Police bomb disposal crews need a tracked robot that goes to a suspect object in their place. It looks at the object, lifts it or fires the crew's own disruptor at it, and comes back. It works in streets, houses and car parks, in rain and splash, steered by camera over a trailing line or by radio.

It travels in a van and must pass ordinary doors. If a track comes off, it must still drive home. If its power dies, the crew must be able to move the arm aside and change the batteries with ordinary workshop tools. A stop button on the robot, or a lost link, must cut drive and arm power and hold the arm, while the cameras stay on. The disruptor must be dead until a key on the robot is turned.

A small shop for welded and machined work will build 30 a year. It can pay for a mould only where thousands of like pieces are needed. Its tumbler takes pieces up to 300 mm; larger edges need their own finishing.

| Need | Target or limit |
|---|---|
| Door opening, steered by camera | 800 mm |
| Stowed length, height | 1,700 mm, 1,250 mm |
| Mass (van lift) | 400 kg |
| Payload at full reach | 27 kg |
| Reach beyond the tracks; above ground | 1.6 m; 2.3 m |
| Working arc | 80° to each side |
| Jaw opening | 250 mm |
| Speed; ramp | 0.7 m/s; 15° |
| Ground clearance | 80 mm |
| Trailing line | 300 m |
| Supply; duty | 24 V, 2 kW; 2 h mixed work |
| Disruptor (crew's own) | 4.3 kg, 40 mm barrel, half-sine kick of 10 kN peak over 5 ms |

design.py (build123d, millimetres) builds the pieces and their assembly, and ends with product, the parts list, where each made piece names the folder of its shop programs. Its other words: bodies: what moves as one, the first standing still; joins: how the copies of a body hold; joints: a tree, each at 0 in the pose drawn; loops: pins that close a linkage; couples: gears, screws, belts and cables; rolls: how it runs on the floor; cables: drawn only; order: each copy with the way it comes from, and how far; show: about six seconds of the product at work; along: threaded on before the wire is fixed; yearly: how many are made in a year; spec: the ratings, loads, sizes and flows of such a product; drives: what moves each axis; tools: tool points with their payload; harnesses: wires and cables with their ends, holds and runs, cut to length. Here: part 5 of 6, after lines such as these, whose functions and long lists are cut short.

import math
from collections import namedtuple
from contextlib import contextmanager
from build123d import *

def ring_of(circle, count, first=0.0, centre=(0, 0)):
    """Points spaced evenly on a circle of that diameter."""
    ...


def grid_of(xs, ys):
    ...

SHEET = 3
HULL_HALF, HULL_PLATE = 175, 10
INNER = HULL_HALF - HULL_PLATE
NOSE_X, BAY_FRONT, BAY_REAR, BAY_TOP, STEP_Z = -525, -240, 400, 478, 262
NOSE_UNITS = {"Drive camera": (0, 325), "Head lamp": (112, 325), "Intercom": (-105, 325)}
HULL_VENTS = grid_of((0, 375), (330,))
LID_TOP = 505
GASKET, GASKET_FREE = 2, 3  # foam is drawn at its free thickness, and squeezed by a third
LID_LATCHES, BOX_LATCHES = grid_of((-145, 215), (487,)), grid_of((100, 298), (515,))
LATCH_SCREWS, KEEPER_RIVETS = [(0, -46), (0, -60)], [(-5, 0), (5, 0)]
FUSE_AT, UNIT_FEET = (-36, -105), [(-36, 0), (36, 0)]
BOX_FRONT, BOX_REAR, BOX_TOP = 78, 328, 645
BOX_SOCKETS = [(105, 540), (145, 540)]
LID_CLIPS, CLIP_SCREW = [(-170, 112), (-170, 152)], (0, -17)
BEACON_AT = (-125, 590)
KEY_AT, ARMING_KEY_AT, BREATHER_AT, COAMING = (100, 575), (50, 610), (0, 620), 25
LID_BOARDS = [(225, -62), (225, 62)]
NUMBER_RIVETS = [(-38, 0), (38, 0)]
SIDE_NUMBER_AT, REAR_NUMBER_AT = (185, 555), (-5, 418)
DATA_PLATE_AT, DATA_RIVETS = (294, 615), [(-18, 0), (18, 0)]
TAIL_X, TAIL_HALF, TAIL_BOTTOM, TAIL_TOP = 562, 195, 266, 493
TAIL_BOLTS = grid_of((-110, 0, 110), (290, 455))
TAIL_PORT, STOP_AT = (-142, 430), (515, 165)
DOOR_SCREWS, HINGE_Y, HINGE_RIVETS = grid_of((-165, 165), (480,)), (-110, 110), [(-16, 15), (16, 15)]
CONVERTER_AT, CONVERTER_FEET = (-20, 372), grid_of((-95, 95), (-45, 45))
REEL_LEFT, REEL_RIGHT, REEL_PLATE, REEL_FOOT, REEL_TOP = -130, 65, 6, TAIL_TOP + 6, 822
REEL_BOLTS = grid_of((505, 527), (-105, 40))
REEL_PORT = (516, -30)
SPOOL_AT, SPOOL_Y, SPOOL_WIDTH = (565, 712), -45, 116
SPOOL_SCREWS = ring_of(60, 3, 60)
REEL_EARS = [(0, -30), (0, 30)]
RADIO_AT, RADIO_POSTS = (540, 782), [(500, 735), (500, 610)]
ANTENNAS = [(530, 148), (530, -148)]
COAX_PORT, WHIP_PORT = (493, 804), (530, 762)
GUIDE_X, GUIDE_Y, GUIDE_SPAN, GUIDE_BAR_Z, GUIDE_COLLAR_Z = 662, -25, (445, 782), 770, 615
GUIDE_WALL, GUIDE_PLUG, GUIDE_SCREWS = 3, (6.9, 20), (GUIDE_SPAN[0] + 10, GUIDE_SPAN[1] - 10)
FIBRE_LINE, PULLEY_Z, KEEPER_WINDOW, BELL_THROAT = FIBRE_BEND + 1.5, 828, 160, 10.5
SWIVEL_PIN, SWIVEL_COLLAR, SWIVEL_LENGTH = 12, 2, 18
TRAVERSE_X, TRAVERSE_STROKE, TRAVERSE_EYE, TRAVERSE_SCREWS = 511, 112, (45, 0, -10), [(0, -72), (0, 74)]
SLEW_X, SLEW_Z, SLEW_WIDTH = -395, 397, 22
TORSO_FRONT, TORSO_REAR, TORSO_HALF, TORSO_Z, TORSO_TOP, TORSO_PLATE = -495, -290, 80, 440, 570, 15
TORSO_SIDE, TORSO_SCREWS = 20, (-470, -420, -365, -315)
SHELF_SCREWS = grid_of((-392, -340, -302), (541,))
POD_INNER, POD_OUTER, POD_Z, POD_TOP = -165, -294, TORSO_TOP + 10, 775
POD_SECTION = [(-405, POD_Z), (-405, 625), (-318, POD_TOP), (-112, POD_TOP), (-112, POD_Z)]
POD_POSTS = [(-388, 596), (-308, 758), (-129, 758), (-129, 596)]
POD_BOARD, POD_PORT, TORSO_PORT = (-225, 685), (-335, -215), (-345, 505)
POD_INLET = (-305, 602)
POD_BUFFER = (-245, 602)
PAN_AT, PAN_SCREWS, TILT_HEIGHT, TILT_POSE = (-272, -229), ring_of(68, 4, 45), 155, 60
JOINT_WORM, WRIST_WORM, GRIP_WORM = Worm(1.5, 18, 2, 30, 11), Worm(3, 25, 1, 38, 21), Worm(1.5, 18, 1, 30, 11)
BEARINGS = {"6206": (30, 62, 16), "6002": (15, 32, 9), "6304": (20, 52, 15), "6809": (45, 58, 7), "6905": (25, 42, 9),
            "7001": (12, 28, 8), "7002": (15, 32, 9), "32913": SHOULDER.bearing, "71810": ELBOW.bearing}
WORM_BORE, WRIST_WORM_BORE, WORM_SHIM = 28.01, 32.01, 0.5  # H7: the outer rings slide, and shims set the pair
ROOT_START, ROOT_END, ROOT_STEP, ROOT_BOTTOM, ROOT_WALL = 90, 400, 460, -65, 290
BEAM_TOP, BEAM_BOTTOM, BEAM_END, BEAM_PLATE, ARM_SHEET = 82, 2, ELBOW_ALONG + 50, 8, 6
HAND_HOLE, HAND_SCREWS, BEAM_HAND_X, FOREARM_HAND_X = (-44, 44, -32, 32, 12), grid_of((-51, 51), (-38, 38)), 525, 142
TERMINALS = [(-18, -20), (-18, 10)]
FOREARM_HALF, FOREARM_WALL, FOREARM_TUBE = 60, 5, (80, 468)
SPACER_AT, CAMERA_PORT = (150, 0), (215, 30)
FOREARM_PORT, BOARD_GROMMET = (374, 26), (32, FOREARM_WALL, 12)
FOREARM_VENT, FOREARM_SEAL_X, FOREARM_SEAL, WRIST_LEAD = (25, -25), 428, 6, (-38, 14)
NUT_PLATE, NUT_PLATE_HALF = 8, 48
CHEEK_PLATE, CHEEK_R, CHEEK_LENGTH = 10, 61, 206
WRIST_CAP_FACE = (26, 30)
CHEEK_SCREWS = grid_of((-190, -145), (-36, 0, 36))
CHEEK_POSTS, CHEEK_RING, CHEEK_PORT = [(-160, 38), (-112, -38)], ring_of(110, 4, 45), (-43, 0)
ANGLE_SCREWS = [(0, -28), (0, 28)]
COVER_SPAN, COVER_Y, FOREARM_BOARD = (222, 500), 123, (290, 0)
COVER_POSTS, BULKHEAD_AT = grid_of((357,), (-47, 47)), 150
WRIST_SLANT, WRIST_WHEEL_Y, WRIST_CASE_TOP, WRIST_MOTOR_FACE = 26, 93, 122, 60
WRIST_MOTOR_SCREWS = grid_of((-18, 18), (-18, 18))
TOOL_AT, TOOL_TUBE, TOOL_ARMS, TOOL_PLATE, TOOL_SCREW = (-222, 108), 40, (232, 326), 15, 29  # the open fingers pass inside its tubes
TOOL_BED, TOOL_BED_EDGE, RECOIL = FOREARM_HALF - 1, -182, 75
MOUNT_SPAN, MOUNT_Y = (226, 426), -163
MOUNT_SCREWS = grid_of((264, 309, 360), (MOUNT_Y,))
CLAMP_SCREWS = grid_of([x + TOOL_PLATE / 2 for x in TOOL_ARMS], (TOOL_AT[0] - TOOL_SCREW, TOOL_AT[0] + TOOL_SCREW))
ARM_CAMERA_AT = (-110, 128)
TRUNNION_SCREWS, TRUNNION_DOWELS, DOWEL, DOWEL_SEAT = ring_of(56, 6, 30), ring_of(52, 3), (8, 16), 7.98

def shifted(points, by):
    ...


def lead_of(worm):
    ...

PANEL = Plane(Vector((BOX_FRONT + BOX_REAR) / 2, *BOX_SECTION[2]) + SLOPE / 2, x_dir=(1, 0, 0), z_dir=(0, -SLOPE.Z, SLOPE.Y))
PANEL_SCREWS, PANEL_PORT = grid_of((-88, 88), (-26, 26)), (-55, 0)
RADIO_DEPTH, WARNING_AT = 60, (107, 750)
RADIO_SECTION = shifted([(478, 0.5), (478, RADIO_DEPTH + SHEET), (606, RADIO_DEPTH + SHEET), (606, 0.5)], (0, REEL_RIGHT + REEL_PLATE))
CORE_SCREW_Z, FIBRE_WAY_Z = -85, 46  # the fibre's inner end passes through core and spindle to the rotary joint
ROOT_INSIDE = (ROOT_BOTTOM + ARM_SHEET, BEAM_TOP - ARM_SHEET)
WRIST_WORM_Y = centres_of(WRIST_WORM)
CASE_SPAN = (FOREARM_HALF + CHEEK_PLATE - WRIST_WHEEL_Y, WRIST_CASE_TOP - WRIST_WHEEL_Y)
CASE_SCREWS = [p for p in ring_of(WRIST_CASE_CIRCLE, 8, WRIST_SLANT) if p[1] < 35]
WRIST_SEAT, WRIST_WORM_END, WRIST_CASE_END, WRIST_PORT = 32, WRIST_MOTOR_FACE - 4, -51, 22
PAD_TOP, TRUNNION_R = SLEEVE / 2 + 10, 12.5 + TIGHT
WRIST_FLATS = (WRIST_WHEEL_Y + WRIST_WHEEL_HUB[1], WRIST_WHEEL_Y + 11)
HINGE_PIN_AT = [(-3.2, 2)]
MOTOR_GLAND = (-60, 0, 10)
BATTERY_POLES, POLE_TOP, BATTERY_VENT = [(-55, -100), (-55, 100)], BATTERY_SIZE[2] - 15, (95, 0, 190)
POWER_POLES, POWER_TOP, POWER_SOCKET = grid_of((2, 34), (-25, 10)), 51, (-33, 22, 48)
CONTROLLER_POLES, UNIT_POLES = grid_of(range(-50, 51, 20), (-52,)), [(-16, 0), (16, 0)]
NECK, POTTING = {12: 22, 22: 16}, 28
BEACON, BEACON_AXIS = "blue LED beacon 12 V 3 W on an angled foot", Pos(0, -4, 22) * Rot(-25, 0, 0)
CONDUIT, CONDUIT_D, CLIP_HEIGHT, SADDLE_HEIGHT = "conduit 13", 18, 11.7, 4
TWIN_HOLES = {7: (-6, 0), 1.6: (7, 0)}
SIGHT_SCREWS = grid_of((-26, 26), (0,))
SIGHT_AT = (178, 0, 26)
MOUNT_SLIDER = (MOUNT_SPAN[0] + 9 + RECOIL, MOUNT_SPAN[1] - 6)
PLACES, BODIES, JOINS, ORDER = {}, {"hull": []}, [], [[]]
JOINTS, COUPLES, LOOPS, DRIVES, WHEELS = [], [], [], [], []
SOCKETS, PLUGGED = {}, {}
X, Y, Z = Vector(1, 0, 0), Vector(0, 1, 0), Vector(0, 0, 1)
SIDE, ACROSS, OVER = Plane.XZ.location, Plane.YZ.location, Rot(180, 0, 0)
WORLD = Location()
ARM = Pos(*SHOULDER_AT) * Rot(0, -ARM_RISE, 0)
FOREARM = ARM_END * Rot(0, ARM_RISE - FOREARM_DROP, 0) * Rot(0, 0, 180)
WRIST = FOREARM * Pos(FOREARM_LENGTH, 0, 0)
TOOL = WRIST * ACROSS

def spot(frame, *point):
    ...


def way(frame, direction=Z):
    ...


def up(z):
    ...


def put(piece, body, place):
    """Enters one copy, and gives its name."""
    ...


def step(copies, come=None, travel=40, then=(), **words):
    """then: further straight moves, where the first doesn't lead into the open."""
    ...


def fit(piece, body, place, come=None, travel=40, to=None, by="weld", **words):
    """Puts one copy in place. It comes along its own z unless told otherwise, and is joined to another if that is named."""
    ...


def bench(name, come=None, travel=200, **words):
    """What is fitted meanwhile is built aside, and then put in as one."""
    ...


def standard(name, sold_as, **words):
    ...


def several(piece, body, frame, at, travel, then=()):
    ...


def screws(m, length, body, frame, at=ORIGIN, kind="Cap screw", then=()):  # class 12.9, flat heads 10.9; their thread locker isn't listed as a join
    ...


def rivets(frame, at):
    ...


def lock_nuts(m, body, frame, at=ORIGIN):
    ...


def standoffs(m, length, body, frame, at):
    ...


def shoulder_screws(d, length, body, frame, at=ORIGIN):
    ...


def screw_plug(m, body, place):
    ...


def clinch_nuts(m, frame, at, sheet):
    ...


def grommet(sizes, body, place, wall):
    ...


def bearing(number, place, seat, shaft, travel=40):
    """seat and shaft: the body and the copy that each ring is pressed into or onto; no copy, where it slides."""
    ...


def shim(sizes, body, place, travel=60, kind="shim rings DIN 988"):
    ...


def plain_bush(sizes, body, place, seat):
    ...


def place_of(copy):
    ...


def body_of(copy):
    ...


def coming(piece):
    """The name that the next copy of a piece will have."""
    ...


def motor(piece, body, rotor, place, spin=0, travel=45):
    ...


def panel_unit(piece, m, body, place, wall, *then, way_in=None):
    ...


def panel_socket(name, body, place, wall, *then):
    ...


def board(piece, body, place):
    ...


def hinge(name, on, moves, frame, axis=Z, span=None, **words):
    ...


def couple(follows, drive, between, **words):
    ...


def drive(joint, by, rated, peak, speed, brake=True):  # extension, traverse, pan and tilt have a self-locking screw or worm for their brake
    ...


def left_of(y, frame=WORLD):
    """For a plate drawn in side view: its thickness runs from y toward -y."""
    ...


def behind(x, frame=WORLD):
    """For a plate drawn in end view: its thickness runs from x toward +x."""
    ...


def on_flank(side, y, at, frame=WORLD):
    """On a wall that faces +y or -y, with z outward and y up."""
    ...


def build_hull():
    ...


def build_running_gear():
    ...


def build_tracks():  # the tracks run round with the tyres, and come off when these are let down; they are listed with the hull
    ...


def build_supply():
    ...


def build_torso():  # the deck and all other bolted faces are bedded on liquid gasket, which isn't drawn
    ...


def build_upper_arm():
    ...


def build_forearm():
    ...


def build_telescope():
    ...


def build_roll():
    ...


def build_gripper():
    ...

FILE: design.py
def build_wrist():
    left, right = WRIST * Rot(-90, 0, 0), WRIST * Rot(90, 0, 0)
    outside = FOREARM_HALF + CHEEK_PLATE
    for axis in (left, right):
        fit("Cheek nut plate", "forearm", axis * up(FOREARM_HALF - FOREARM_WALL - NUT_PLATE), way(TOOL), 110)
    fit("Forearm bulkhead", "forearm", behind(FOREARM_SEAL_X, FOREARM), travel=140, to="Forearm tube-1", by="glue")
    with bench("wrist", way(TOOL), 250):
        build_telescope()
        build_roll()
        build_gripper()
        for axis, piece, pad, plate in ((left, "Driven trunnion", "Trunnion pad-1", "Drive cheek"), (right, "Idle trunnion", "Trunnion pad-2", "Wrist cheek")):
            shaft = fit(piece, "wrist", axis)
            screws(6, 14, "wrist", axis * up(PAD_TOP + 6), TRUNNION_SCREWS, "Countersunk screw")
            dowels = several("Dowel", "wrist", axis * up(PAD_TOP + 6), TRUNNION_DOWELS, 20)
            JOINS.extend([dowel, pad, "press"] for dowel in dowels)
            if axis is right:  # takes up the tolerance of the forearm's tube
                shim((25, 35, 1), "wrist", axis * up(PAD_TOP + 7))
            with bench(plate.lower(), way(axis), 70):  # a tube drives the inner ring onto the trunnion, through the cheek
                seat = fit(plate, "forearm", axis * up(FOREARM_HALF))
                bearing("6905", axis * up(PAD_TOP + 8 + BEARINGS["6905"][2]) * OVER, ("forearm", seat), ("wrist", shaft))
        wheel = fit("Wrist wheel", "wrist", left * up(WRIST_WHEEL_Y), travel=55)
        bearing("6304", left * up(WRIST_FLATS[1]), ("forearm", None), ("wrist", "Driven trunnion-1"))
    for axis in (left, right):
        screws(8, 25, "forearm", axis * up(outside), CHEEK_SCREWS, "Countersunk screw")
    fit("Sensor magnet", "wrist", right * up(66), to="Idle trunnion-1", by="glue")
    fit("Angle sensor", "forearm", right * up(outside))
    screws(4, 8, "forearm", right * up(outside + 3), ANGLE_SCREWS)
    frame = left * up(WRIST_WHEEL_Y) * Rot(0, 0, 180 - WRIST_SLANT)
    line, mesh = frame * Pos(0, WRIST_WORM_Y) * ACROSS, 180 - (270 - WRIST_SLANT) * WRIST_WORM.teeth
    worm = coming("Wrist worm")
    with bench("wrist case", way(left), 60):
        fit("Wrist case", "forearm", frame)
        bearing("7002", line * up(-WRIST_SEAT - 9), ("forearm", None), ("wrist worm", worm), 105)
    screws(5, 60, "forearm", frame * up(CASE_SPAN[1]), CASE_SCREWS)
    fit("Wrist worm", "wrist worm", line * Rot(0, 0, mesh), travel=105, lead=lead_of(WRIST_WORM), at=list(line.position))
    bearing("7002", line * up(WRIST_SEAT), ("forearm", None), ("wrist worm", worm))
    shim((22, 32, WORM_SHIM), "forearm", line * up(WRIST_SEAT + 9), 30)
    screw_plug(WRIST_PORT, "forearm", line * up(WRIST_CASE_END - 1) * OVER)
    pair = motor("Wrist motor", "forearm", "wrist worm", line * up(WRIST_MOTOR_FACE), mesh, 20)
    screws(4, 12, "forearm", line * up(WRIST_MOTOR_FACE + 5), WRIST_MOTOR_SCREWS, then=[way(line) * 160, way(left) * 70])
    hinge("wrist", "forearm", "wrist", right, span=(-90, 90), after={"elbow": 60})  # the stowed forearm lies too close over the upper arm for the hand to point down
    hinge("wrist worm", "forearm", "wrist worm", line)
    couple("wrist worm", "wrist", [worm, wheel], ratio=-WRIST_WORM.teeth)
    drive("wrist", pair, 280, 360, 13)  # 15 N m x 38 x 0.5
    fit("Cover bulkhead", "forearm", line * up(BULKHEAD_AT), travel=75, to="Drive cheek-1", by="glue")
    fit("Forearm gasket", "forearm", left_of(FOREARM_HALF + GASKET_FREE, FOREARM), way(left), 70, "Forearm tube-1", "glue")
    grommet(BOARD_GROMMET, "forearm", on_flank(1, FOREARM_HALF, FOREARM_PORT, FOREARM), "Forearm tube-1")
    board("Axis board", "forearm", on_flank(1, FOREARM_HALF, FOREARM_BOARD, FOREARM))


def build_accessory():
    grommet((18, FOREARM_WALL, 4), "forearm", FOREARM * Pos(*CAMERA_PORT, FOREARM_HALF), "Forearm tube-1")
    panel_unit("Arm camera", 12, "forearm", behind(TOOL_ARMS[1] + TOOL_PLATE, FOREARM) * Pos(*ARM_CAMERA_AT), TOOL_PLATE)
    line = FOREARM * Pos(0, *TOOL_AT)
    mount = [put("Recoil buffer", "forearm", FOREARM), put("Recoil cradle", "accessory", FOREARM)]
    step(mount, way(FOREARM), 110)
    screws(8, 20, "forearm", FOREARM * up(TOOL_BED - ARM_SHEET) * OVER, [(x, -y) for x, y in MOUNT_SCREWS])
    JOINTS.append({"name": "recoil", "type": "slide", "on": "forearm", "moves": "accessory", "at": spot(FOREARM, sum(MOUNT_SLIDER) / 2, MOUNT_Y, TOOL_BED + 32.5),
                   "axis": list(way(FOREARM, -X)), "range": [0, RECOIL], "holds_by": mount})
    tool = fit("Disruptor", "accessory", line)
    for x in TOOL_ARMS:
        fit("Tool clamp", "accessory", behind(x, line), way(line), to=tool, by="clamp")
    screws(6, 30, "accessory", FOREARM * up(TOOL_AT[1] + 17), CLAMP_SCREWS)
    fit("Sight camera", "accessory", line * Pos(*SIGHT_AT))
    screws(5, 12, "accessory", line * Pos(*SIGHT_AT) * up(5), SIGHT_SCREWS)


def build_pod():
    with bench("shoulder box", -Y, 200):
        shelf = fit("Pod shelf", "torso", up(TORSO_TOP))
        wall = fit("Pod wall", "torso", left_of(POD_INNER), Z, to=shelf)
        fit("Pod band", "torso", WORLD, Z, 210, [shelf, wall])
        fit("Pod foot", "torso", left_of(-TORSO_HALF), -Z, to=shelf)
    screws(8, 20, "torso", left_of(-TORSO_HALF - 8), SHELF_SCREWS, "Button screw")
    grommet((36, POD_Z - TORSO_TOP, 7), "torso", Pos(*POD_PORT, TORSO_TOP) * OVER, shelf)
    grommet((26, 6, 6), "torso", left_of(POD_INNER - 6) * Pos(*POD_INLET), wall)
    panel_unit("Pod buffer", 12, "torso", Pos(POD_SECTION[0][0], *POD_BUFFER) * Rot(0, -90, 0), SHEET)
    board("Axis board", "torso", left_of(POD_INNER - 6) * Pos(*POD_BOARD))
    standoffs(5, POD_INNER - POD_OUTER - 6 - SHEET, "torso", left_of(POD_INNER - 6), POD_POSTS)


def build_camera_head():
    base = Pos(*PAN_AT, POD_TOP)
    head = [put("Pan base", "torso", base), put("Pan yoke", "camera yoke", base), put("Zoom camera", "camera", base * up(TILT_HEIGHT) * Rot(0, -TILT_POSE, 0))]
    step(head, Z)
    for x, y in PAN_SCREWS:
        screws(5, 16, "torso", base * Pos(x, y, 5), kind="Button screw", then=[X * 4 * x])
    lock_nuts(5, "torso", base * up(-SHEET) * OVER, PAN_SCREWS)
    hinge("pan", "torso", "camera yoke", base, span=(-180, 180))
    hinge("tilt", "camera yoke", "camera", base * up(TILT_HEIGHT), Y, (TILT_POSE - 90, TILT_POSE + 90))
    drive("pan", head[:2], 3, 6, 30)
    drive("tilt", head[1:], 3, 6, 30)
    with bench("shoulder box cover", -Y, 40):
        cover = fit("Pod cover", "torso", left_of(POD_OUTER + SHEET))
        fit("Pod gasket", "torso", left_of(POD_OUTER + SHEET + GASKET_FREE), Y, to=cover, by="glue")
    screws(5, 10, "torso", left_of(POD_OUTER), POD_POSTS, "Button screw")


def plug_in():
    """The plugs of the outer cables; an angled one is turned the way its cable leaves."""
    for name, turn in {"box feed": None, "box elbow": None, "arm feed": 40, "arm elbow": 40, "beam": 180, "fork": None}.items():
        socket = SOCKETS[name]
        PLUGGED[socket] = fit("Straight plug" if turn is None else "Angled plug", body_of(socket), place_of(socket) * Rot(0, 0, turn or 0), travel=20)
    for at in LID_CLIPS:
        fit("Cable clip", "hull", Pos(*at, LID_TOP), travel=20)
        screws(6, 10, "hull", Pos(*at, LID_TOP + 2), [CLIP_SCREW], "Button screw")


def build_rear_box():
    with bench("rear box", X, 100):
        shell = fit("Rear box shell", "hull", WORLD)
        back = fit("Rear box back", "hull", behind(BAY_REAR), -X, to=shell)
        fit("Door lintel", "hull", behind(TAIL_X - SHEET - 10) * Pos(0, DOOR_SCREWS[0][1]), to=shell)
        fit("Rear box floor", "hull", up(TAIL_BOTTOM), -Z, to=[shell, back])
    screws(8, 16, "hull", behind(BAY_REAR + 6), TAIL_BOLTS)
    panel_unit("Stop button", 22, "hull", Pos(*STOP_AT, TAIL_TOP), SHEET)
    fit("Fibre converter", "hull", behind(BAY_REAR + 6) * Pos(*CONVERTER_AT), travel=170)
    several(standard("Washer M5", "ISO7089 M5"), "hull", behind(BAY_REAR + 10) * Pos(*CONVERTER_AT), CONVERTER_FEET, 10)
    screws(5, 10, "hull", behind(BAY_REAR + 11) * Pos(*CONVERTER_AT), CONVERTER_FEET)


def build_reel():
    axis, bar_x = left_of(SPOOL_Y) * Pos(*SPOOL_AT), GUIDE_X - 20
    left_face, right_face = left_of(REEL_LEFT - REEL_PLATE), left_of(REEL_RIGHT + REEL_PLATE)
    with bench("reel frame", Z, 120):
        base = fit("Reel base", "hull", up(TAIL_TOP))
        cheeks = [fit("Left reel cheek", "hull", left_of(REEL_LEFT), Z, to=base), fit("Right reel cheek", "hull", right_face, Z, to=base)]
        fit("Reel guard", "hull", behind(487), -X, to=cheeks)
        bar = fit("Guide bar", "hull", left_of(REEL_RIGHT) * Pos(bar_x, GUIDE_BAR_Z), X, to=cheeks)
        with bench("guide arm", X, 40):
            arm = fit("Guide arm", "hull", Pos(GUIDE_X, GUIDE_Y), to=[bar, base])
            fit("Guide collar", "hull", Pos(GUIDE_X, GUIDE_Y, GUIDE_COLLAR_Z), travel=200, to=arm)
        fit("Antenna plate", "hull", up(REEL_TOP), to=cheeks)
    screws(8, 20, "hull", up(TAIL_TOP - SHEET) * OVER, [(x, -y) for x, y in REEL_BOLTS], "Button screw", [Z * -25, X * 120])
    lock_nuts(8, "hull", up(REEL_FOOT), REEL_BOLTS)
    fit("Twin grommet", "hull", Pos(*REEL_PORT, REEL_FOOT), travel=15, to=base, by="press")
    plain_bush((20, 23, 7), "hull", left_of(REEL_LEFT) * Pos(*SPOOL_AT) * OVER, cheeks[0])
    plain_bush((20, 23, 7), "hull", left_of(REEL_RIGHT) * Pos(*SPOOL_AT), cheeks[1])
    with bench("spool", path=[[-30, 0, 26.5], [-200, 0, 0]]):
        fit("Spool core", "spool", axis)
        for end in (axis, axis * OVER):
            fit("Spool flange", "spool", end * up(SPOOL_WIDTH / 2), travel=60)
            screws(5, 16, "spool", end * up(SPOOL_WIDTH / 2 + 4), SPOOL_SCREWS, "Button screw")
    spindle = fit("Spool spindle", "spool", axis, travel=215)
    screws(4, 10, "spool", axis * Pos(19, 0, CORE_SCREW_Z) * Rot(0, 90, 0), kind="Set screw")
    joint = [put("Rotary joint", "hull", left_face * Pos(*SPOOL_AT)), put("Rotary joint rotor", "spool", left_face * Pos(*SPOOL_AT))]
    step(joint, -Y)
    JOINS.append([joint[1], spindle, "glue"])
    screws(4, 8, "hull", left_face * Pos(*SPOOL_AT, 3), REEL_EARS)
    pair = motor("Reel motor", "hull", "spool", right_face * Pos(*SPOOL_AT) * OVER)
    screws(4, 8, "hull", right_face * Pos(*SPOOL_AT, -3) * OVER, REEL_EARS)
    fit("Fibre winding", "spool", axis, in_place="wound")
    hinge("reel", "hull", "spool", axis)
    drive("reel", pair, 0.6, 0.6, 1440, False)  # the clutch slips both ways, and its current holds 2 to 8 N on the fibre; the motor outruns 0.9 m/s on the bare core
    rail = Pos(TRAVERSE_X, SPOOL_Y, REEL_TOP)
    winder = [put("Traverse rail", "hull", rail), put("Traverse carriage", "traverse", rail)]
    step(winder, -Z, 10, [X * -120])
    screws(4, 12, "hull", rail * up(REEL_PLATE), TRAVERSE_SCREWS, "Button screw")
    JOINTS.append({"name": "traverse", "type": "slide", "on": "hull", "moves": "traverse", "at": spot(rail, 0, 0, -10), "axis": list(Y), "range": [-TRAVERSE_STROKE / 2, TRAVERSE_STROKE / 2]})
    drive("traverse", winder, 20, 30, 8)  # one fibre's width for each turn that is wound in
    grommet((16, REEL_PLATE, 10), "hull", left_face * Pos(*COAX_PORT), cheeks[0])
    grommet((16, REEL_PLATE, 10), "hull", right_face * Pos(*COAX_PORT) * OVER, cheeks[1])
    fit("Radio", "hull", right_face * Pos(*RADIO_AT) * OVER)
    screws(5, 10, "hull", right_face * Pos(*RADIO_AT, -4) * OVER, UNIT_FEET)
    standoffs(5, RADIO_DEPTH, "hull", right_face * OVER, [(x, -z) for x, z in RADIO_POSTS])
    for piece, at in zip(("Whip antenna", "Stub antenna"), ANTENNAS):
        panel_unit(piece, 12, "hull", Pos(*at, REEL_TOP + REEL_PLATE), REEL_PLATE)


def build_fibre_guide():
    post, body = Pos(GUIDE_X, GUIDE_Y), "fibre swivel"
    swivel = post * Rot(0, 0, math.degrees(math.atan2(GUIDE_Y - SPOOL_Y, GUIDE_X - TRAVERSE_X - TRAVERSE_EYE[0])))
    pin = left_of(10, swivel) * Pos(-FIBRE_LINE, PULLEY_Z)
    fit("Bell mouth", "hull", post * up(GUIDE_SPAN[0]), -Z)
    fit("Swivel pin", "hull", post * up(GUIDE_SPAN[1]))
    screws(4, 6, "hull", behind(GUIDE_PLUG[0] + 6, post), grid_of((0,), GUIDE_SCREWS), "Set screw")
    with bench(body, Z, 40):
        fit("Pulley keeper", body, pin)
        fit("Guide pulley", "fibre pulley", pin * up(0.25), -way(pin))
        shoulder_screws(8, 20, body, pin * OVER)
        lock_nuts(6, body, pin * up(24))
    screws(4, 6, body, behind(SWIVEL_PIN / 2 + 5.1, swivel), [(0, GUIDE_SPAN[1] + SWIVEL_COLLAR + SWIVEL_LENGTH / 2)], "Set screw")
    hinge(body, "hull", body, post * up(GUIDE_SPAN[1]))
    hinge("fibre pulley", body, "fibre pulley", pin)


def build_lid():
    fit("Lid gasket", "hull", up(BAY_TOP), to=["Hull side-1", "Hull side-2"], by="glue")
    with bench("lid", Z, 350):
        lid = fit("Lid", "hull", WORLD)
        for x in (BAY_FRONT, BAY_REAR - SHEET):
            fit("Lid end", "hull", behind(x), -Z, to=lid)
        walls = [fit("Box front", "hull", behind(BOX_FRONT), Z, to=lid), fit("Box rear", "hull", behind(BOX_REAR - SHEET), Z, to=lid)]
        for y in (HULL_HALF - SHEET - GASKET, 2 * SHEET + GASKET - HULL_HALF):
            fit("Box coaming", "hull", left_of(y), Y * math.copysign(1, y), to=walls + [lid])
        clinch_nuts(6, up(LID_TOP - SHEET) * OVER, [(x, -y) for x, y in shifted(LID_CLIPS, CLIP_SCREW)], lid)
        panel_unit("Breather", 12, "hull", Pos(BOX_FRONT, *BREATHER_AT) * Rot(0, -90, 0), SHEET)
        keepers(LID_LATCHES)
        for piece, at in zip(("Control board", "Axis board"), LID_BOARDS):
            board(piece, "hull", Pos(*at, LID_TOP))
        for name, (y, z) in zip(("box feed", "box elbow"), BOX_SOCKETS):
            panel_socket(name, "hull", Pos(BOX_FRONT, y, z) * Rot(0, -90, 0), SHEET)
        for piece, m, at in (("Key switch", 22, KEY_AT), ("Arming key", 22, ARMING_KEY_AT), ("Beacon base", 12, BEACON_AT)):
            place = panel_unit(piece, m, "hull", behind(BOX_REAR) * Pos(*at), SHEET)
        fit("Beacon lens", "hull", place * BEACON_AXIS)
    latches(LID_LATCHES)


def keepers(at):
    for side in (1, -1):
        for latch in at:
            fit("Latch keeper", "hull", on_flank(side, HULL_HALF, latch))
            rivets(on_flank(side, HULL_HALF + 1, latch), KEEPER_RIVETS)


def latches(at):
    for side in (1, -1):
        for latch in at:
            fit("Latch", "hull", on_flank(side, HULL_HALF, latch), travel=15)
            screws(4, 8, "hull", on_flank(side, HULL_HALF + 1.5, latch), LATCH_SCREWS)


def build_covers():
    with bench("box cover", Z, 160):
        cover = fit("Box cover", "hull", WORLD)
        fit("Box seal", "hull", WORLD, X, 260, cover, "glue")
        clinch_nuts(4, PANEL.location * up(-SHEET) * OVER, PANEL_SCREWS, cover)
        keepers(BOX_LATCHES)
        fit("Side number plate", "hull", on_flank(1, HULL_HALF, SIDE_NUMBER_AT))
        rivets(on_flank(1, HULL_HALF + 1, SIDE_NUMBER_AT), NUMBER_RIVETS)
        fit("Data plate", "hull", on_flank(-1, HULL_HALF, DATA_PLATE_AT))
        rivets(on_flank(-1, HULL_HALF + 1, DATA_PLATE_AT), DATA_RIVETS)
        fit("Status panel", "hull", PANEL.location)
        screws(4, 10, "hull", PANEL.location * up(4), PANEL_SCREWS)
    latches(BOX_LATCHES)


def close_rear():
    face = behind(TAIL_X)
    for y in HINGE_Y:
        fit("Hinge leaf", "hull", face * Pos(y, TAIL_BOTTOM), -Z)
    rivets(up(TAIL_BOTTOM - 1) * OVER, [(TAIL_X - back, y + across) for y in HINGE_Y for across, back in HINGE_RIVETS])
    with bench("rear door", X, 30, then=[Z * -110, X * 200]):
        door = fit("Rear door", "hull", behind(TAIL_X - SHEET))
        fit("Door gasket", "hull", behind(TAIL_X - SHEET - GASKET_FREE), -X, to=door, by="glue")
        fit("Rear number plate", "hull", face * Pos(*REAR_NUMBER_AT))
        rivets(face * Pos(*REAR_NUMBER_AT, 1), NUMBER_RIVETS)
        for y in HINGE_Y:
            fit("Door hinge", "hull", face * Pos(y, TAIL_BOTTOM))
            rivets(face * Pos(y, TAIL_BOTTOM, 1), HINGE_RIVETS)
    for k, y in enumerate(HINGE_Y, 1):
        fit("Hinge pin", "hull", face * Pos(y, TAIL_BOTTOM) * ACROSS * Pos(*HINGE_PIN_AT[0], 25), travel=52, to=f"Hinge leaf-{k}", by="press", then=[X * 40])
    screws(6, 16, "hull", face, DOOR_SCREWS, "Button screw")
    with bench("radio cover", -Z, 20, then=[Y * 80]):
        fit("Radio cover", "hull", WORLD)
        label = behind(RADIO_SECTION[-1][0]) * Pos(*WARNING_AT) * Rot(0, 0, 90)
        fit("Warning plate", "hull", label)
        rivets(label * up(1), DATA_RIVETS)
    screws(5, 10, "hull", left_of(REEL_RIGHT + REEL_PLATE + RADIO_DEPTH + SHEET) * OVER, [(x, -z) for x, z in RADIO_POSTS], "Button screw")


def close_arm():
    hatch = FOREARM * Pos(FOREARM_HAND_X, 0, FOREARM_HALF)
    with bench("terminal plate", way(hatch), 60):
        fit("Terminal plate", "forearm", hatch)
        for at in TERMINALS:
            panel_unit("Binding post", 12, "forearm", hatch * Pos(*at, SHEET), SHEET)
    screws(4, 8, "forearm", hatch * up(SHEET), HAND_SCREWS, "Button screw")
    cap = WRIST * Rot(90, 0, 0) * up(FOREARM_HALF + CHEEK_PLATE)
    fit("Wrist cap", "forearm", cap, travel=20)
    screws(5, 40, "forearm", cap * up(30), CHEEK_RING)
    screws(6, 10, "forearm", cap * up(WRIST_CAP_FACE[1]), kind="Button screw")
    face, posts = WRIST * Rot(-90, 0, 0), [(x, -z) for x, z in CHEEK_POSTS]
    standoffs(5, COVER_Y - SHEET - FOREARM_HALF - CHEEK_PLATE, "forearm", face * up(FOREARM_HALF + CHEEK_PLATE), posts)
    flank = left_of(FOREARM_HALF, FOREARM) * OVER
    standoffs(5, COVER_Y - SHEET - FOREARM_HALF, "forearm", flank, COVER_POSTS)
    with bench("forearm cover", -Y, 70):
        cover = fit("Forearm cover", "forearm", FOREARM)
        fit("Forearm cover end", "forearm", behind(COVER_SPAN[0], FOREARM), way(FOREARM, -X), to=cover)
    screws(5, 10, "forearm", face * up(COVER_Y), posts, "Button screw")
    screws(5, 10, "forearm", flank * up(COVER_Y - FOREARM_HALF), COVER_POSTS, "Button screw")


build_hull()
build_running_gear()
build_tracks()
build_supply()
build_torso()
build_rear_box()
build_reel()
build_fibre_guide()
build_lid()
build_covers()
close_rear()
build_upper_arm()
build_forearm()
build_wrist()
build_accessory()
build_pod()
close_arm()
build_camera_head()
plug_in()


# Rails
#   24 V, 175 A   two batteries in series, main fuse, isolator, power unit; its contactor feeds the traction controller (150 A in a turn on the spot)
#   VM, 50 A      from the contactor to the control board, and through a 25 A fuse each to the three axis boards
#                 there the H-bridges 1 to 4 are fused at 20, 7, 7 and 3.5 A, and each brake at 1 A behind its bridge's fuse
#   +24V, 5 A     logic: from the power unit through the key switch; 2 A fuses to the axis boards
#   +12V, +5V     made on each board: 5 A on the control board, fused at 1.5 A each for lamp, radio and fibre converter, 1 A for the intercom and 0.5 A each for
#                 camera, beacon and panel; that board's 5 V has its own converter on +24V. 3 A on an axis board for its cameras
#   ARMED, 1 A    from VM through the arming key, on a core of its own to the forearm; with the key drawn, that core lies on GND
# The contactor's coil is fed through the key switch and the stop button, and returns through a transistor that the control board opens when the link fails.
# When it drops, the traction, arm and reel drives lose power and the spring brakes close; the cameras, with their pan and tilt, stay on.
# Drivers and inputs
#   traction controller   both drive motors with their brakes and encoders (drive harnesses)
#   axis board in the box   1 elbow (elbow cable), 3 torso (main harness), 2 traverse and 4 reel with its clutch (rear harness)
#   axis board on the torso   1 shoulder, camera head (shoulder harness, camera head lead)
#   axis board on the forearm   1 wrist, 2 extension, 3 roll, 4 gripper through the slip ring, arm and sighting cameras (forearm harness)
#   The accessory's binding posts hang on ARMED alone, behind two relays of the forearm's board whose contacts are read back; at rest both poles are cut off and shorted.
# Microphone and speaker have a screened line each; the control board mixes them to and from both links.
# Video runs in 75 ohm coax to the control board, which ends, clamps and selects it, and drives fibre converter and radio each by its own buffer. RS-485 runs in twisted pairs.
SUPPLY_PINS = [*["VM"] * 6, "BATTERY", "COIL+", *["GND"] * 7, "COIL-"]
SWITCH_PINS = ["BATTERY", "+12V_BEACON", "+24V", "BEACON-"]
STOP_PINS = ["+24V", "COIL+"]
TOOL_PINS = ["TOOL+", "TOOL-"]
ARMING_PINS = ["ARMING", "ARMED", "GND"]
TRACTION_PINS = ["A", "B", "GND"]
NOSE_PINS = ["+12V_CAMERA", "GND", "VIDEO0", "GND", "+12V_LAMP", "LAMP-", "+12V_INTERCOM", "GND", "MIC", "SPEECH", "GND"]
PANEL_PINS = ["+12V_PANEL", "GND", "A", "B"]
LINK_PINS = ["+12V_LINK", "GND", "VIDEO", "GND", "LINK_A", "LINK_B", "LISTEN", "TALK", "GND"]
FEED_PINS = ["GND", "GND", "GND", "ARMED", "A", "VIDEO", "VM", "VM", "VM", "+24V", "B", "GND"]
AXIS_PINS = ["MA", "VB", "+5V", "SA", "MB", "MA", "BRAKE", "GND", "SB", "MB"]
CAMERA_PINS = ["+12V", "GND", "VIDEO", "GND", "A", "B"]
COAX, PAIR = {"kind": "coax 75 ohm", "d": 1.8}, {"kind": "2x0.14 twisted pair robot cable", "d": 2.4}
AUDIO = {"kind": "2x0.14 screened audio cable", "d": 2.6}
COLOURS = {"GND": "black", "VM": "red", "VB": "red", "BATTERY": "red", "+": "orange", "MA": "brown", "MB": "blue", "VIDEO": "yellow", "A": "white", "BRAKE": "violet", "B": "green", "SA": "white", "": "grey"}
CONTROL, BOX_AXES, FOREARM_AXES, TORSO_AXES = "Control board-1", "Axis board-1", "Axis board-2", "Axis board-3"
HARNESSES = []


def channel_net(net, number):
    return f"{net}{number}" if net in ("MA", "MB", "VB", "BRAKE", "SA", "SB", "VIDEO", "+12V_LINK", "LISTEN", "TALK") else net


def feed_nets(number):
    """A feed's nets as the control board has them, behind its fuses and before its video switch. Only the forearm's arming core can be live."""
    return [{"+24V": f"LOGIC{number}", "VM": f"FEED{number}", "ARMED": "ARMED" if number == 3 else "GND"}.get(net, channel_net(net, number)) for net in FEED_PINS]


def has(entry, copy):
    return copy in entry.get("put", ()) or any(has(inner, copy) for inner in entry.get("steps", ()))

class Harness:
    """Holds and ways are given in the harness's frame, ends in that of their own copy."""

    def __init__(self, name, after=None, frame=WORLD, cover="braid"):
        self.frame, self.cover = frame, cover
        self.ends, self.holds, self.runs, self.wires, self.cables = {}, {}, [], [], []
        HARNESSES.append({"name": name, **({"after": after} if after else {}), "ends": self.ends, "holds": self.holds, "runs": self.runs, "wires": self.wires, "cables": self.cables})

    def plug(self, name, board_copy, number, **words):
        self.ends[name] = {"board": board_copy, "ref": f"J{number}", "keyed": f"coded housing {number}", **words}

    def end(self, name, copy, at, out, by="lead", row=None, **words):
        place = place_of(copy)
        self.ends[name] = {"on": copy, "by": by, "at": spot(place, *at), "out": list(way(place, Vector(out).normalized())), **({"row": list(way(place, row))} if row else {}), **words}

    def stud(self, name, copy, at, top, out):
        self.end(name, copy, (*at, top), out, "ring M6", Z)

    def neck(self, name, copy, depth=NECK[12], **words):
        self.end(name, copy, (0, 0, -depth), -Z, **words)

    def socket(self, name, copy):
        depth, by = (POTTING, "mould") if "Potted" in copy else (NECK[22], "solder")
        cups = {str(pin): spot(place_of(copy), *p, -depth) for pin, p in enumerate(ring_of(11, 9) + ring_of(4, 3), 1)}
        self.neck(name, copy, depth, by=by, pins=cups)

    def outside(self, name, socket):
        plug = PLUGGED[socket]
        self.end(name, plug, *(((26, 0, 32), X) if "Angled" in plug else ((0, 0, 45), Z)), "M23 12", on=socket, drawn=plug, amps=13, mm2=1.5, keyed=f"keyway position {list(SOCKETS.values()).index(socket)}")

    def inline(self, name, out, mates):
        self.ends[name] = {"body": "forearm", "by": "Mini-Fit 2x6", "at": spot(self.frame, 190, -15, 0), "out": list(way(self.frame, out)), "row": list(way(self.frame, Y)), "fitted_in_place": True, "mates": mates}

    def hold(self, name, at, along, **words):
        self.holds[name] = {"at": spot(self.frame, *at), "along": list(way(self.frame, Vector(along).normalized())), **words}

    def saddle(self, name, host, at, normal, along, bundle, *then):
        """A tie on a saddle, which is bonded to its host as soon as nothing more has to pass there."""
        place = self.frame * Plane(at, x_dir=along, z_dir=normal).location
        copy = fit("Tie saddle", body_of(host), place, travel=5 if then else 15, to=host, by="glue", then=[way(self.frame, move) for move in then])
        steps, before = ORDER[0], "Power tray-1" if host.startswith(("Hull side", "Nose wall")) else host
        if host == "Arm top-1":
            steps, before = next(entry["steps"] for entry in steps if has(entry, host)), "Root taper-2"
        index = next(k for k, entry in enumerate(steps) if has(entry, before))
        steps.insert(index + 1 + ("group" in steps[index]), ORDER[0].pop())
        self.hold(name, Vector(at) + normal * (SADDLE_HEIGHT + bundle / 2), along, tie=copy)

    def grommet(self, name, sizes, along):
        copy = "Split grommet {}x{}x{}-1".format(*sizes)
        self.holds[name] = {"at": spot(place_of(copy), 0, 0, -sizes[1] / 2), "along": list(way(self.frame, along)), "by": copy}

    def run(self, start, length, *rest, **words):
        """From an end or hold, with its free length, by way of points, to the next."""
        cover = words.get("cover", self.cover)
        self.runs.append({"via": [start, length, *[spot(self.frame, *p) for p in rest[:-1]], rest[-1]], **({"cover": cover} if cover else {})})

    @staticmethod
    def cores(nets, pins, far, far_nets):
        """Net, both pins and colour of each."""
        for pin, other in zip(pins, far or range(1, 13)):
            net, far_net = nets[pin - 1], (far_nets or nets)[pin - 1]
            yield net if net == far_net else f"{net}>{far_net}", str(pin), str(other), next(colour for word, colour in COLOURS.items() if far_net.startswith(word))

    def connect(self, start, end, nets, pins, gauge, amps, far=None, far_nets=None):
        for net, pin, other, colour in self.cores(nets, pins, far, far_nets):
            self.wires.append([net, f"{start}.{pin}", f"{end}.{other}", f"AWG{gauge} {colour} PTFE flex", amps])

    def signal(self, kind, start, end, nets, pins, far_nets=None, far=None):
        self.cables.append({**kind, "from": start, "to": end, "cores": [[*core, 0.05] for core in self.cores(nets, pins, far or pins, far_nets)]})

    def feed(self, start, end, nets=FEED_PINS):
        for pins, gauge, amps in (((1, 2, 3, 7, 8, 9), 16, 6.5), ((4, 10), 22, 1)):
            self.connect(start, end, nets, pins, gauge, amps, pins, FEED_PINS)
        self.signal(PAIR, start, end, nets, (5, 11), FEED_PINS)
        self.signal(COAX, start, end, nets, (6, 12), FEED_PINS)

    def video_unit(self, start, end, pins, number, gauge, amps):
        """Supply, picture and data of a camera or a link."""
        nets = [channel_net(net, number) for net in pins]
        self.connect(start, end, nets, (1, 2), gauge, amps)
        self.signal(COAX, start, end, nets, (3, 4))
        self.signal(PAIR, start, end, nets, (5, 6))

    def axis(self, plug, number, motor_end, gauge, amps, brake=False, sensor=None, twin=False, brake_gauge=24):
        nets, poles = [channel_net(net, number) for net in AXIS_PINS], (1, 5, 6, 10) if twin else (1, 5)
        self.connect(plug, motor_end, nets, poles, gauge, amps)
        if brake:
            self.connect(plug, motor_end, nets, (2, 7), brake_gauge, 0.4, (len(poles) + 1, len(poles) + 2))
        if sensor:
            self.connect(plug, sensor, nets, (3, 8, 4, 9), 24, 0.05, range(len(poles) + 2 * brake + 1, 13) if sensor == motor_end else None)

    def elbow(self, start, end):
        for pins, gauge, amps in (((1, 5, 6, 10), 16, 5), ((2, 7), 24, 0.4), ((3, 8, 4, 9), 24, 0.05)):
            self.connect(start, end, [channel_net(net, 1) for net in AXIS_PINS], pins, gauge, amps, pins)


def heavy_lead(name, net, colour, start, end, after="Isolator-1"):
    lead = Harness(name, after, cover=None)
    lead.stud("a", *start)
    lead.stud("b", *end)
    lead.wires.append([net, "a.1", "b.1", f"35 mm2 {colour} silicone", 125])
    return lead


def wire_supply():
    plus, minus = BATTERY_POLES
    h = heavy_lead("Battery link", "12V", "black", ("Battery-1", plus, POLE_TOP, -X), ("Battery-2", minus, POLE_TOP, -X))
    h.run("a", 38, "b")
    h = heavy_lead("Battery plus", "B+", "red", ("Battery-2", plus, POLE_TOP, -Y), ("Main fuse-1", UNIT_POLES[0], 27, -Y), "Intercom-1")
    h.saddle("wall", "Hull side-2", (125, -INNER, 420), Y, X, 10)
    h.run("a", 150, (205, -148, 465), (160, -156, 430), "wall")
    h.run("wall", 200, (40, -152, 390), (8, -128, 342), "b")
    h = heavy_lead("Battery minus", "GND", "black", ("Battery-1", minus, POLE_TOP, Y), ("Power unit-1", POWER_POLES[2], POWER_TOP, X))
    h.saddle("wall", "Hull side-2", (10, -INNER, 455), Y, X, 10)
    h.run("a", 185, (140, -150, 472), "wall")
    h.run("wall", 190, (-35, -152, 425), (-68, -135, 365), "b")
    h = heavy_lead("Fused lead", "FUSED", "red", ("Main fuse-1", UNIT_POLES[1], 27, Y), ("Isolator-1", UNIT_POLES[1], 33, -Y))
    h.run("a", 205, (-82, -92, 350), (-120, -112, 392), (-175, -110, 400), "b")
    h = heavy_lead("Isolator lead", "ISOLATED", "red", ("Isolator-1", UNIT_POLES[0], 33, -Y), ("Power unit-1", POWER_POLES[0], POWER_TOP, -X))
    h.run("a", 102, (-196, -135, 375), "b")
    for name, net, colour, stud, pole in (("Traction plus", "TRACTION", "red", 1, 2), ("Traction minus", "GND", "black", 3, 3)):
        h = heavy_lead(name, net, colour, ("Power unit-1", POWER_POLES[stud], POWER_TOP, Y), ("Traction controller-1", CONTROLLER_POLES[pole], 30, -Y))
        h.run("a", 94, "b")
    for k, (x, z) in enumerate(HULL_VENTS, 1):
        h = Harness(f"Vent hose {k}", "Battery strap-2", cover=None)
        h.end("battery", f"Battery-{k}", BATTERY_VENT, -Z, "fitting")
        h.neck("vent", f"Battery vent-{k}", by="fitting")
        h.run("battery", 240, (x, 45, z + 35), "vent")
        h.cables.append({"kind": "PU hose 6x4", "d": 6, "from": "battery", "to": "vent"})


def drive_harness(side, motor_copy, poles, socket_x):
    h = Harness(f"{side} drive", "Traction controller-1", cover=None)
    h.end("motor", motor_copy, MOTOR_GLAND, -X, row=Y)
    h.end("control", "Traction controller-1", (socket_x, -10, 42), Z, "Micro-Fit 2x3", Y, keyed=f"coded housing, {side.lower()}")
    for k, (name, colour) in enumerate((("plus", "red"), ("minus", "black"))):
        h.stud(name, "Traction controller-1", poles[k], 30, -Y)
        h.wires.append([f"{side.upper()}{k + 1}", f"{name}.1", f"motor.{k + 1}", f"10 mm2 {colour} silicone", 38])
    h.connect("control", "motor", ["BRAKE+", "BRAKE-", "+5V", "GND", "SA", "SB"], range(1, 7), 22, 0.5, range(3, 9))
    return h


def wire_drives():
    h = drive_harness("Left", "Drive motor-1", CONTROLLER_POLES[:2], -61)
    h.hold("fork", (-120, -45, 280), (-1, 0, 1))
    h.run("motor", 155, (-95, 0, 235), (-90, -40, 255), "fork", cover="sleeve")
    h.run("fork", 100, (-160, -40, 315), "plus")
    h.run("fork", 85, (-143, -35, 318), "minus")
    h.run("fork", 210, (-165, -50, 325), (-180, 10, 372), "control", cover="sleeve")
    h = drive_harness("Right", "Drive motor-2", CONTROLLER_POLES[4:], 61)
    h.hold("fork", (-50, -45, 275), (-1, 0, 1.5))
    h.run("motor", 150, (0, -25, 235), "fork", cover="sleeve")
    h.run("fork", 94, (-80, -38, 315), "plus")
    h.run("fork", 86, (-65, -35, 318), "minus")
    h.run("fork", 195, (-58, -50, 330), (-54, 10, 372), "control", cover="sleeve")


def wire_main():
    h = Harness("Main", "Split grommet 36x20x7-1")
    for name, board_copy, number in (("supply", CONTROL, 1), ("torso feed", CONTROL, 4), ("bus", CONTROL, 6), ("nose", CONTROL, 7), ("slew", BOX_AXES, 4)):
        h.plug(name, board_copy, number, after="@lid")
    h.plug("torso board", TORSO_AXES, 1, after=TORSO_AXES)
    h.end("power", "Power unit-1", POWER_SOCKET, Z, "Mini-Fit 2x9", Y)
    h.end("traction", "Traction controller-1", (-61, 40, 42), Z, "Micro-Fit 3", Y)
    h.neck("charge", SOCKETS["charge"], NECK[22], by="solder")
    h.end("slew motor", "Slew motor-1", (160, -20, 6), (1, 0, -1))
    for piece in NOSE_UNITS:
        h.neck(piece.lower(), piece + "-1", by="JST PH 5" if piece == "Intercom" else "JST PH 4", keyed=f"label, {piece.lower()}")
    h.hold("small plugs", (197, -70, 565), (0.2, 1, 0.8))
    h.hold("box", (220, 30, 598), Y)
    h.hold("way", (215, 132, 575), (0, 1, -1.2))
    h.saddle("aft", "Hull side-1", (130, INNER, 420), -Y, X, 14)
    h.saddle("fore", "Hull side-1", (-30, INNER, 420), -Y, X, 14)
    h.hold("bay", (-120, 125, 420), (-1, -0.7, 0))
    h.hold("branch", (-165, 55, 410), (-0.5, -1, -0.2))
    h.saddle("window", "Front bulkhead-1", (BAY_FRONT + HULL_PLATE / 2, 0, 375), -Z, X, 10)
    h.hold("nose fork", (-420, -55, 295), -X)
    h.saddle("lamp tie", "Nose wall-1", (NOSE_X + 6, 55, 295), X, Y, 3)
    h.run("bus", 58, "small plugs")
    h.run("nose", 60, "small plugs")
    h.run("small plugs", 115, "box")
    h.run("supply", 115, (234, -25, 580), "box")
    h.run("torso feed", 95, (220, -12, 578), "box")
    h.run("box", 115, "way")
    h.run("slew", 80, (230, 103, 578), "way")
    h.run("way", 440, (222, 149, 505), (235, 148, 420), (232, 148, 365), (195, 148, 345), (172, 150, 385), "aft")  # service loop
    h.run("aft", 165, "fore")
    h.run("fore", 100, "bay")
    h.run("bay", 115, "charge")
    h.run("bay", 120, (-168, 102, 395), "traction")
    h.run("bay", 90, "branch")
    h.run("branch", 185, (-185, -25, 415), (-188, -70, 395), "power")
    h.run("branch", 115, (-195, 8, 378), "window")
    h.run("window", 420, (-300, 0, 338), (-365, 0, 325), (SLEW_X, 5, 380), (SLEW_X + 5, 10, 460), (-355, -15, 503), "grommet")
    h.run("window", 135, (-262, 25, 368), (-262, 70, 362), "slew motor")
    h.run("window", 225, (-290, -35, 335), "nose fork")
    h.run("nose fork", 110, (-465, -95, 318), "intercom")
    h.run("nose fork", 125, (-470, -30, 298), (-478, -3, 320), "drive camera")
    h.run("nose fork", 180, (-495, -30, 290), "lamp tie")
    h.run("lamp tie", 110, (-500, 100, 298), (-480, 114, 315), "head lamp")
    h.grommet("grommet", (36, TORSO_SIDE, 7), -Y)
    h.grommet("pod", (36, POD_Z - TORSO_TOP, 7), Z)
    h.run("grommet", 174, (-342, -160, 535), "pod")
    h.run("pod", 230, (-300, -250, 635), (-215, -250, 645), "torso board")
    h.connect("supply", "power", SUPPLY_PINS, (*range(1, 7), *range(9, 15)), 16, 7.5, (*range(1, 7), *range(10, 16)))
    h.connect("supply", "power", SUPPLY_PINS, (7, 15), 18, 4, (7, 16))
    h.connect("supply", "power", SUPPLY_PINS, (8, 16), 20, 0.3, (8, 17))
    h.connect("charge", "power", ["+CHARGE", "GND"], (1, 2), 16, 8, (9, 18))
    h.feed("torso feed", "torso board", feed_nets(2))
    h.signal(PAIR, "bus", "traction", TRACTION_PINS, (1, 2))
    h.connect("bus", "traction", TRACTION_PINS, (3,), 24, 0.05, (3,))
    h.signal(COAX, "nose", "drive camera", NOSE_PINS, (3, 4))
    h.signal(AUDIO, "nose", "intercom", NOSE_PINS, (9, 10, 11), far=(3, 4, 5))
    for unit, pins, amps in (("drive camera", (1, 2), 0.2), ("head lamp", (5, 6), 1), ("intercom", (7, 8), 0.4)):
        h.connect("nose", unit, NOSE_PINS, pins, 24, amps)
    h.axis("slew", 3, "slew motor", 16, 5, True, "slew motor")


def wire_box():
    h = Harness("Box feed", "@lid")
    h.plug("control", CONTROL, 3)
    h.plug("axes", BOX_AXES, 1)
    h.run("control", 90, (250, 0, 570), "axes")
    h.feed("control", "axes", feed_nets(1))
    h = Harness("Switches", "@lid", cover="twisted")
    h.plug("control", CONTROL, 2)
    h.neck("key", "Key switch-1", 34, by="solder")
    h.neck("beacon", "Beacon base-1")
    h.hold("fork", (269, -38, 570), Z)
    h.run("control", 34, "fork")
    h.run("fork", 195, (266, 0, 612), (262, 75, 590), "key")
    h.run("fork", 120, (272, -100, 598), "beacon")
    for unit, pins, gauge, amps in (("key", (1, 3), 18, 4), ("beacon", (2, 4), 22, 0.3)):
        h.connect("control", unit, SWITCH_PINS, pins, gauge, amps)
    h = Harness("Arming key", "@lid", cover="twisted")
    h.plug("control", CONTROL, 12)
    h.neck("key", "Arming key-1", 34, by="solder")
    h.run("control", 160, (258, 0, 585), (262, 42, 608), "key")
    h.connect("control", "key", ARMING_PINS, (1, 2, 3), 22, 1)

    h = Harness("Status panel", "@lid")
    h.plug("control", CONTROL, 8)
    h.end("panel", "Status panel-1", (*PANEL_PORT, 0), -Z, "JST XH 4", X)
    h.run("control", 390, (205, -115, 590), (140, -70, 610), (120, 40, 600), (145, 110, 595), "panel")
    h.connect("control", "panel", PANEL_PINS, range(1, 5), 22, 0.2)
    h = Harness("Forearm feed in the box", "@lid")
    h.plug("control", CONTROL, 5)
    h.socket("socket", SOCKETS["box feed"])
    h.run("control", 200, (170, 15, 572), (135, 85, 548), "socket")
    h.feed("control", "socket", feed_nets(3))
    h = Harness("Elbow wires in the box", "@lid")
    h.plug("axes", BOX_AXES, 2)
    h.socket("socket", SOCKETS["box elbow"])
    h.run("axes", 135, (170, 118, 565), (125, 143, 545), "socket")
    h.elbow("axes", "socket")


def wire_rear():
    h = Harness("Rear", "Radio-1")
    for name, board_copy, number in (("fibre link", CONTROL, 9), ("radio link", CONTROL, 10), ("stop line", CONTROL, 11), ("traverse", BOX_AXES, 3), ("reel", BOX_AXES, 5)):
        h.plug(name, board_copy, number, after="@lid")
    h.end("converter", "Fibre converter-1", (-50, 55, 34), Y, "Micro-Fit 2x5", X)
    h.end("radio", "Radio-1", (-15, 25, 22), Y, "Micro-Fit 2x5", X)
    h.end("motor", "Reel motor-1", (6, 70, 41), -X)
    h.end("winder", "Traverse rail-1", (0, 90, -20), -Z)
    h.neck("stop", "Stop button-1", 34, by="solder")
    h.hold("axes", (282, 70, 556), -Y)
    h.hold("way", (262, -146, 530), -Z)
    h.saddle("box", "Rear box shell-1", (448, -108, TAIL_TOP - SHEET), -Z, Y, 9, Z * -30, X * 150)
    h.saddle("guard", "Reel guard-1", (490, 0, 560), X, Z, 7)
    h.hold("fork", (526, 95, 620), Z)
    h.run("fibre link", 90, (248, -125, 558), "way")
    h.run("radio link", 70, (260, -125, 550), "way")
    h.run("stop line", 85, (274, -118, 552), "way")
    h.run("reel", 60, (270, 95, 562), "axes")
    h.run("traverse", 110, (225, 92, 565), (262, 88, 572), "axes")
    h.run("axes", 260, (288, -90, 562), (270, -138, 562), "way")
    loop = [(240, -148, 470), (205, -147, 400), (200, -148, 330), (260, -150, 297), (325, -150, 325), (338, -149, 400)]  # with both service loops the lid stands on the right track, still plugged in
    h.run("way", 640, *loop, (398, *TAIL_PORT), (440, -142, 465), "box")
    h.run("box", 75, "converter")
    h.saddle("roof", "Rear box shell-1", (490, 80, TAIL_TOP - SHEET), -Z, Y, 3, Z * -30, X * 150)
    h.run("box", 200, (470, 0, 480), "roof")
    h.run("roof", 135, (500, 125, 455), (510, 150, 430), "stop")
    ports = [(*at, REEL_FOOT - 3.5) for at in shifted(TWIN_HOLES.values(), REEL_PORT)]
    h.hold("port", ports[0], Z, by="Twin grommet-1")
    h.run("box", 135, (470, -62, 465), (500, -40, 465), "port")
    h.run("port", 80, "guard")
    h.run("guard", 140, (512, 30, 595), (526, 68, 592), "fork")
    h.run("fork", 135, "radio")
    h.run("fork", 60, "motor")
    h.saddle("cheek", "Right reel cheek-1", (500, REEL_RIGHT, 690), -Y, Z, 4)
    h.run("guard", 150, (498, 35, 630), "cheek")
    h.run("cheek", 120, "winder")
    for plug, unit, number in (("fibre link", "converter", 4), ("radio link", "radio", 5)):
        h.video_unit(plug, unit, LINK_PINS, number, 22, 0.8)
        h.signal(AUDIO, plug, unit, [channel_net(net, number) for net in LINK_PINS], (7, 8, 9))
    h.connect("stop line", "stop", STOP_PINS, (1, 2), 22, 0.3)
    h.axis("reel", 4, "motor", 22, 1.5, True, "motor")  # the brake output works the clutch
    h.axis("traverse", 2, "winder", 20, 0.3, sensor="winder")
    for name, antenna, at, out, length, points in (
            ("Whip lead", "Whip antenna-1", (-10, 20, 40), Z, 60, [(530, 130, 762)]),
            ("Stub lead", "Stub antenna-1", (-29, -15, 25), -X, 360, [(COAX_PORT[0], y, COAX_PORT[1]) for y in (REEL_RIGHT, REEL_LEFT)] + [(495, -158, 775), (518, -152, 762)])):
        h = Harness(name, "Stub antenna-1", cover=None)
        h.end("radio", "Radio-1", at, out)
        h.neck("antenna", antenna, by="SMA", after="@radio cover")
        h.run("radio", length, *points, "antenna")
        h.cables.append({"kind": "coax RG178", "d": 1.8, "from": "radio", "to": "antenna"})
    h = Harness("Fibre tail", "Rotary joint-1", cover=None)
    h.end("joint", "Rotary joint-1", (0, -9, 16), -Y)
    h.end("converter", "Fibre converter-1", (20, 0, 64), Z, "LC", X)
    h.saddle("cheek", "Left reel cheek-1", (SPOOL_AT[0], REEL_LEFT - REEL_PLATE, 635), -Y, -Z, 1.6)
    h.run("joint", 70, "cheek")
    h.hold("port", ports[1], -Z, by="Twin grommet-1")
    h.run("cheek", 210, (565, -132, 590), (540, -65, 555), "port")
    h.run("port", 150, (538, -10, 420), "converter")
    h.cables.append({"kind": "fibre", "d": 1.6, "from": "joint", "to": "converter"})
    h = Harness("Fibre in the spool", "Rotary joint-1", place_of("Spool core-1"), None)
    h.end("winding", "Spool core-1", (38.5, 0, FIBRE_WAY_Z - 3.5), -X, "weld")  # spliced to the tether before this is wound on
    h.end("joint", "Rotary joint rotor-1", (0, 0, -11.5), -Z)
    h.run("winding", 68, (14, 0, FIBRE_WAY_Z - 1), (0, 0, FIBRE_WAY_Z + 14), "joint")
    h.cables.append({"kind": "fibre", "d": 0.9, "from": "winding", "to": "joint"})  # the joint's pigtail, G.657.A2 for bends of 7.5


def wire_torso():
    h = Harness("Shoulder", TORSO_AXES)
    h.plug("axes", TORSO_AXES, 2)
    h.end("motor", "Shoulder motor-1", (-22, -22, 40), (-1, -0.6, 0))
    h.end("head", "Read head-1", (0, 0, 24), Z)
    h.saddle("shelf", "Pod shelf-1", (POD_INLET[0], -115, POD_Z), Z, Y, 6, X * 200)
    h.grommet("inlet", (26, 6, 6), Y)
    h.run("axes", 185, (-285, -228, 700), (-305, -205, 618), "inlet")
    h.run("inlet", 58, "shelf")
    h.run("shelf", 100, "motor")
    h.saddle("barrel", "Pod shelf-1", (-358, -82, POD_Z), Z, -X, 3, X * 250)
    h.run("shelf", 80, (-320, -86, 584), "barrel")
    h.run("barrel", 110, (-378, -80, 597), (-362, -79, 620), (-348, -79, 640), "head")
    h.axis("axes", 1, "motor", 16, 7.5, True, "head", twin=True)
    h = Harness("Camera head lead", "Pan base-1")
    h.plug("axes", TORSO_AXES, 6)
    h.neck("head", "Pan base-1", 12)
    h.run("axes", 160, (-258, -222, 665), (-255, -245, 720), "head")
    h.video_unit("axes", "head", CAMERA_PINS, 1, 22, 1.7)


def wire_upper_arm():
    for name, clip, length, points in (("feed", 1, 760, [(-330, 150, 520), (-470, 185, 535), (-535, 188, 625), (-450, 185, 735)]),
                                       ("elbow", 2, 730, [(-330, 175, 525), (-460, 205, 535), (-535, 210, 615), (-450, 208, 700)])):
        h = Harness(f"Shoulder loop, {name}", cover=CONDUIT)
        h.outside("box", SOCKETS["box " + name])
        h.outside("arm", SOCKETS["arm " + name])
        h.hold("clip", spot(place_of(f"Cable clip-{clip}"), 0, 0, CLIP_HEIGHT), -X, by=f"Cable clip-{clip}")
        h.run("box", 212, "clip")
        h.run("clip", length, *points, "arm")
        getattr(h, name)("box", "arm")
    h = Harness("Elbow", SOCKETS["beam"], ARM)
    h.socket("socket", SOCKETS["arm elbow"])
    h.end("motor", "Elbow motor-1", (0, -185, 37), -Y, "Deutsch 6", X, after="@elbow")
    h.end("head", "Read head-2", (0, 0, 24), Z)
    h.saddle("wall", "Arm top-1", (225, -15, ROOT_INSIDE[1]), -Z, X, 6.5, Z * -200)
    h.saddle("fork", "Arm top-1", (420, -15, ROOT_INSIDE[1]), -Z, X, 6.5, X * 400)
    h.run("socket", 213, (150, 70, -5), (165, 0, 45), "wall")
    h.run("wall", 203, (ROOT_WALL, -15, 55), "fork")
    h.run("fork", 110, (480, -5, 45), "motor")
    h.saddle("mouth", "Arm top-1", (670, -43, ROOT_INSIDE[1]), -Z, X, 3, X * 50, Z * 100)
    h.run("fork", 265, (560, -42, 66), "mouth")
    h.run("mouth", 140, (700, -45, 73), (718, -52, 86), (740, -70, 82), "head")
    h.axis("socket", 1, "motor", 16, 5, True, "head", twin=True, brake_gauge=22)
    h = Harness("Forearm feed in the upper arm", "@elbow", ARM)
    h.socket("root", SOCKETS["arm feed"])
    h.socket("beam", SOCKETS["beam"])
    h.saddle("wall", "Arm top-1", (225, 20, ROOT_INSIDE[1]), -Z, X, 7.3, Z * -200)
    h.run("root", 153, (165, 75, 40), (185, 30, 62), "wall")
    h.run("wall", 330, (ROOT_WALL, 18, 55), (430, 8, 35), (485, -4, 25), "beam")
    h.feed("root", "beam")
    h = Harness("Elbow loop", frame=ARM, cover="grey " + CONDUIT)
    h.outside("beam", SOCKETS["beam"])
    h.outside("fork", SOCKETS["fork"])
    h.run("beam", 540, (600, 150, 30), (650, 250, 70), (645, 230, 150), "fork")
    h.feed("beam", "fork")
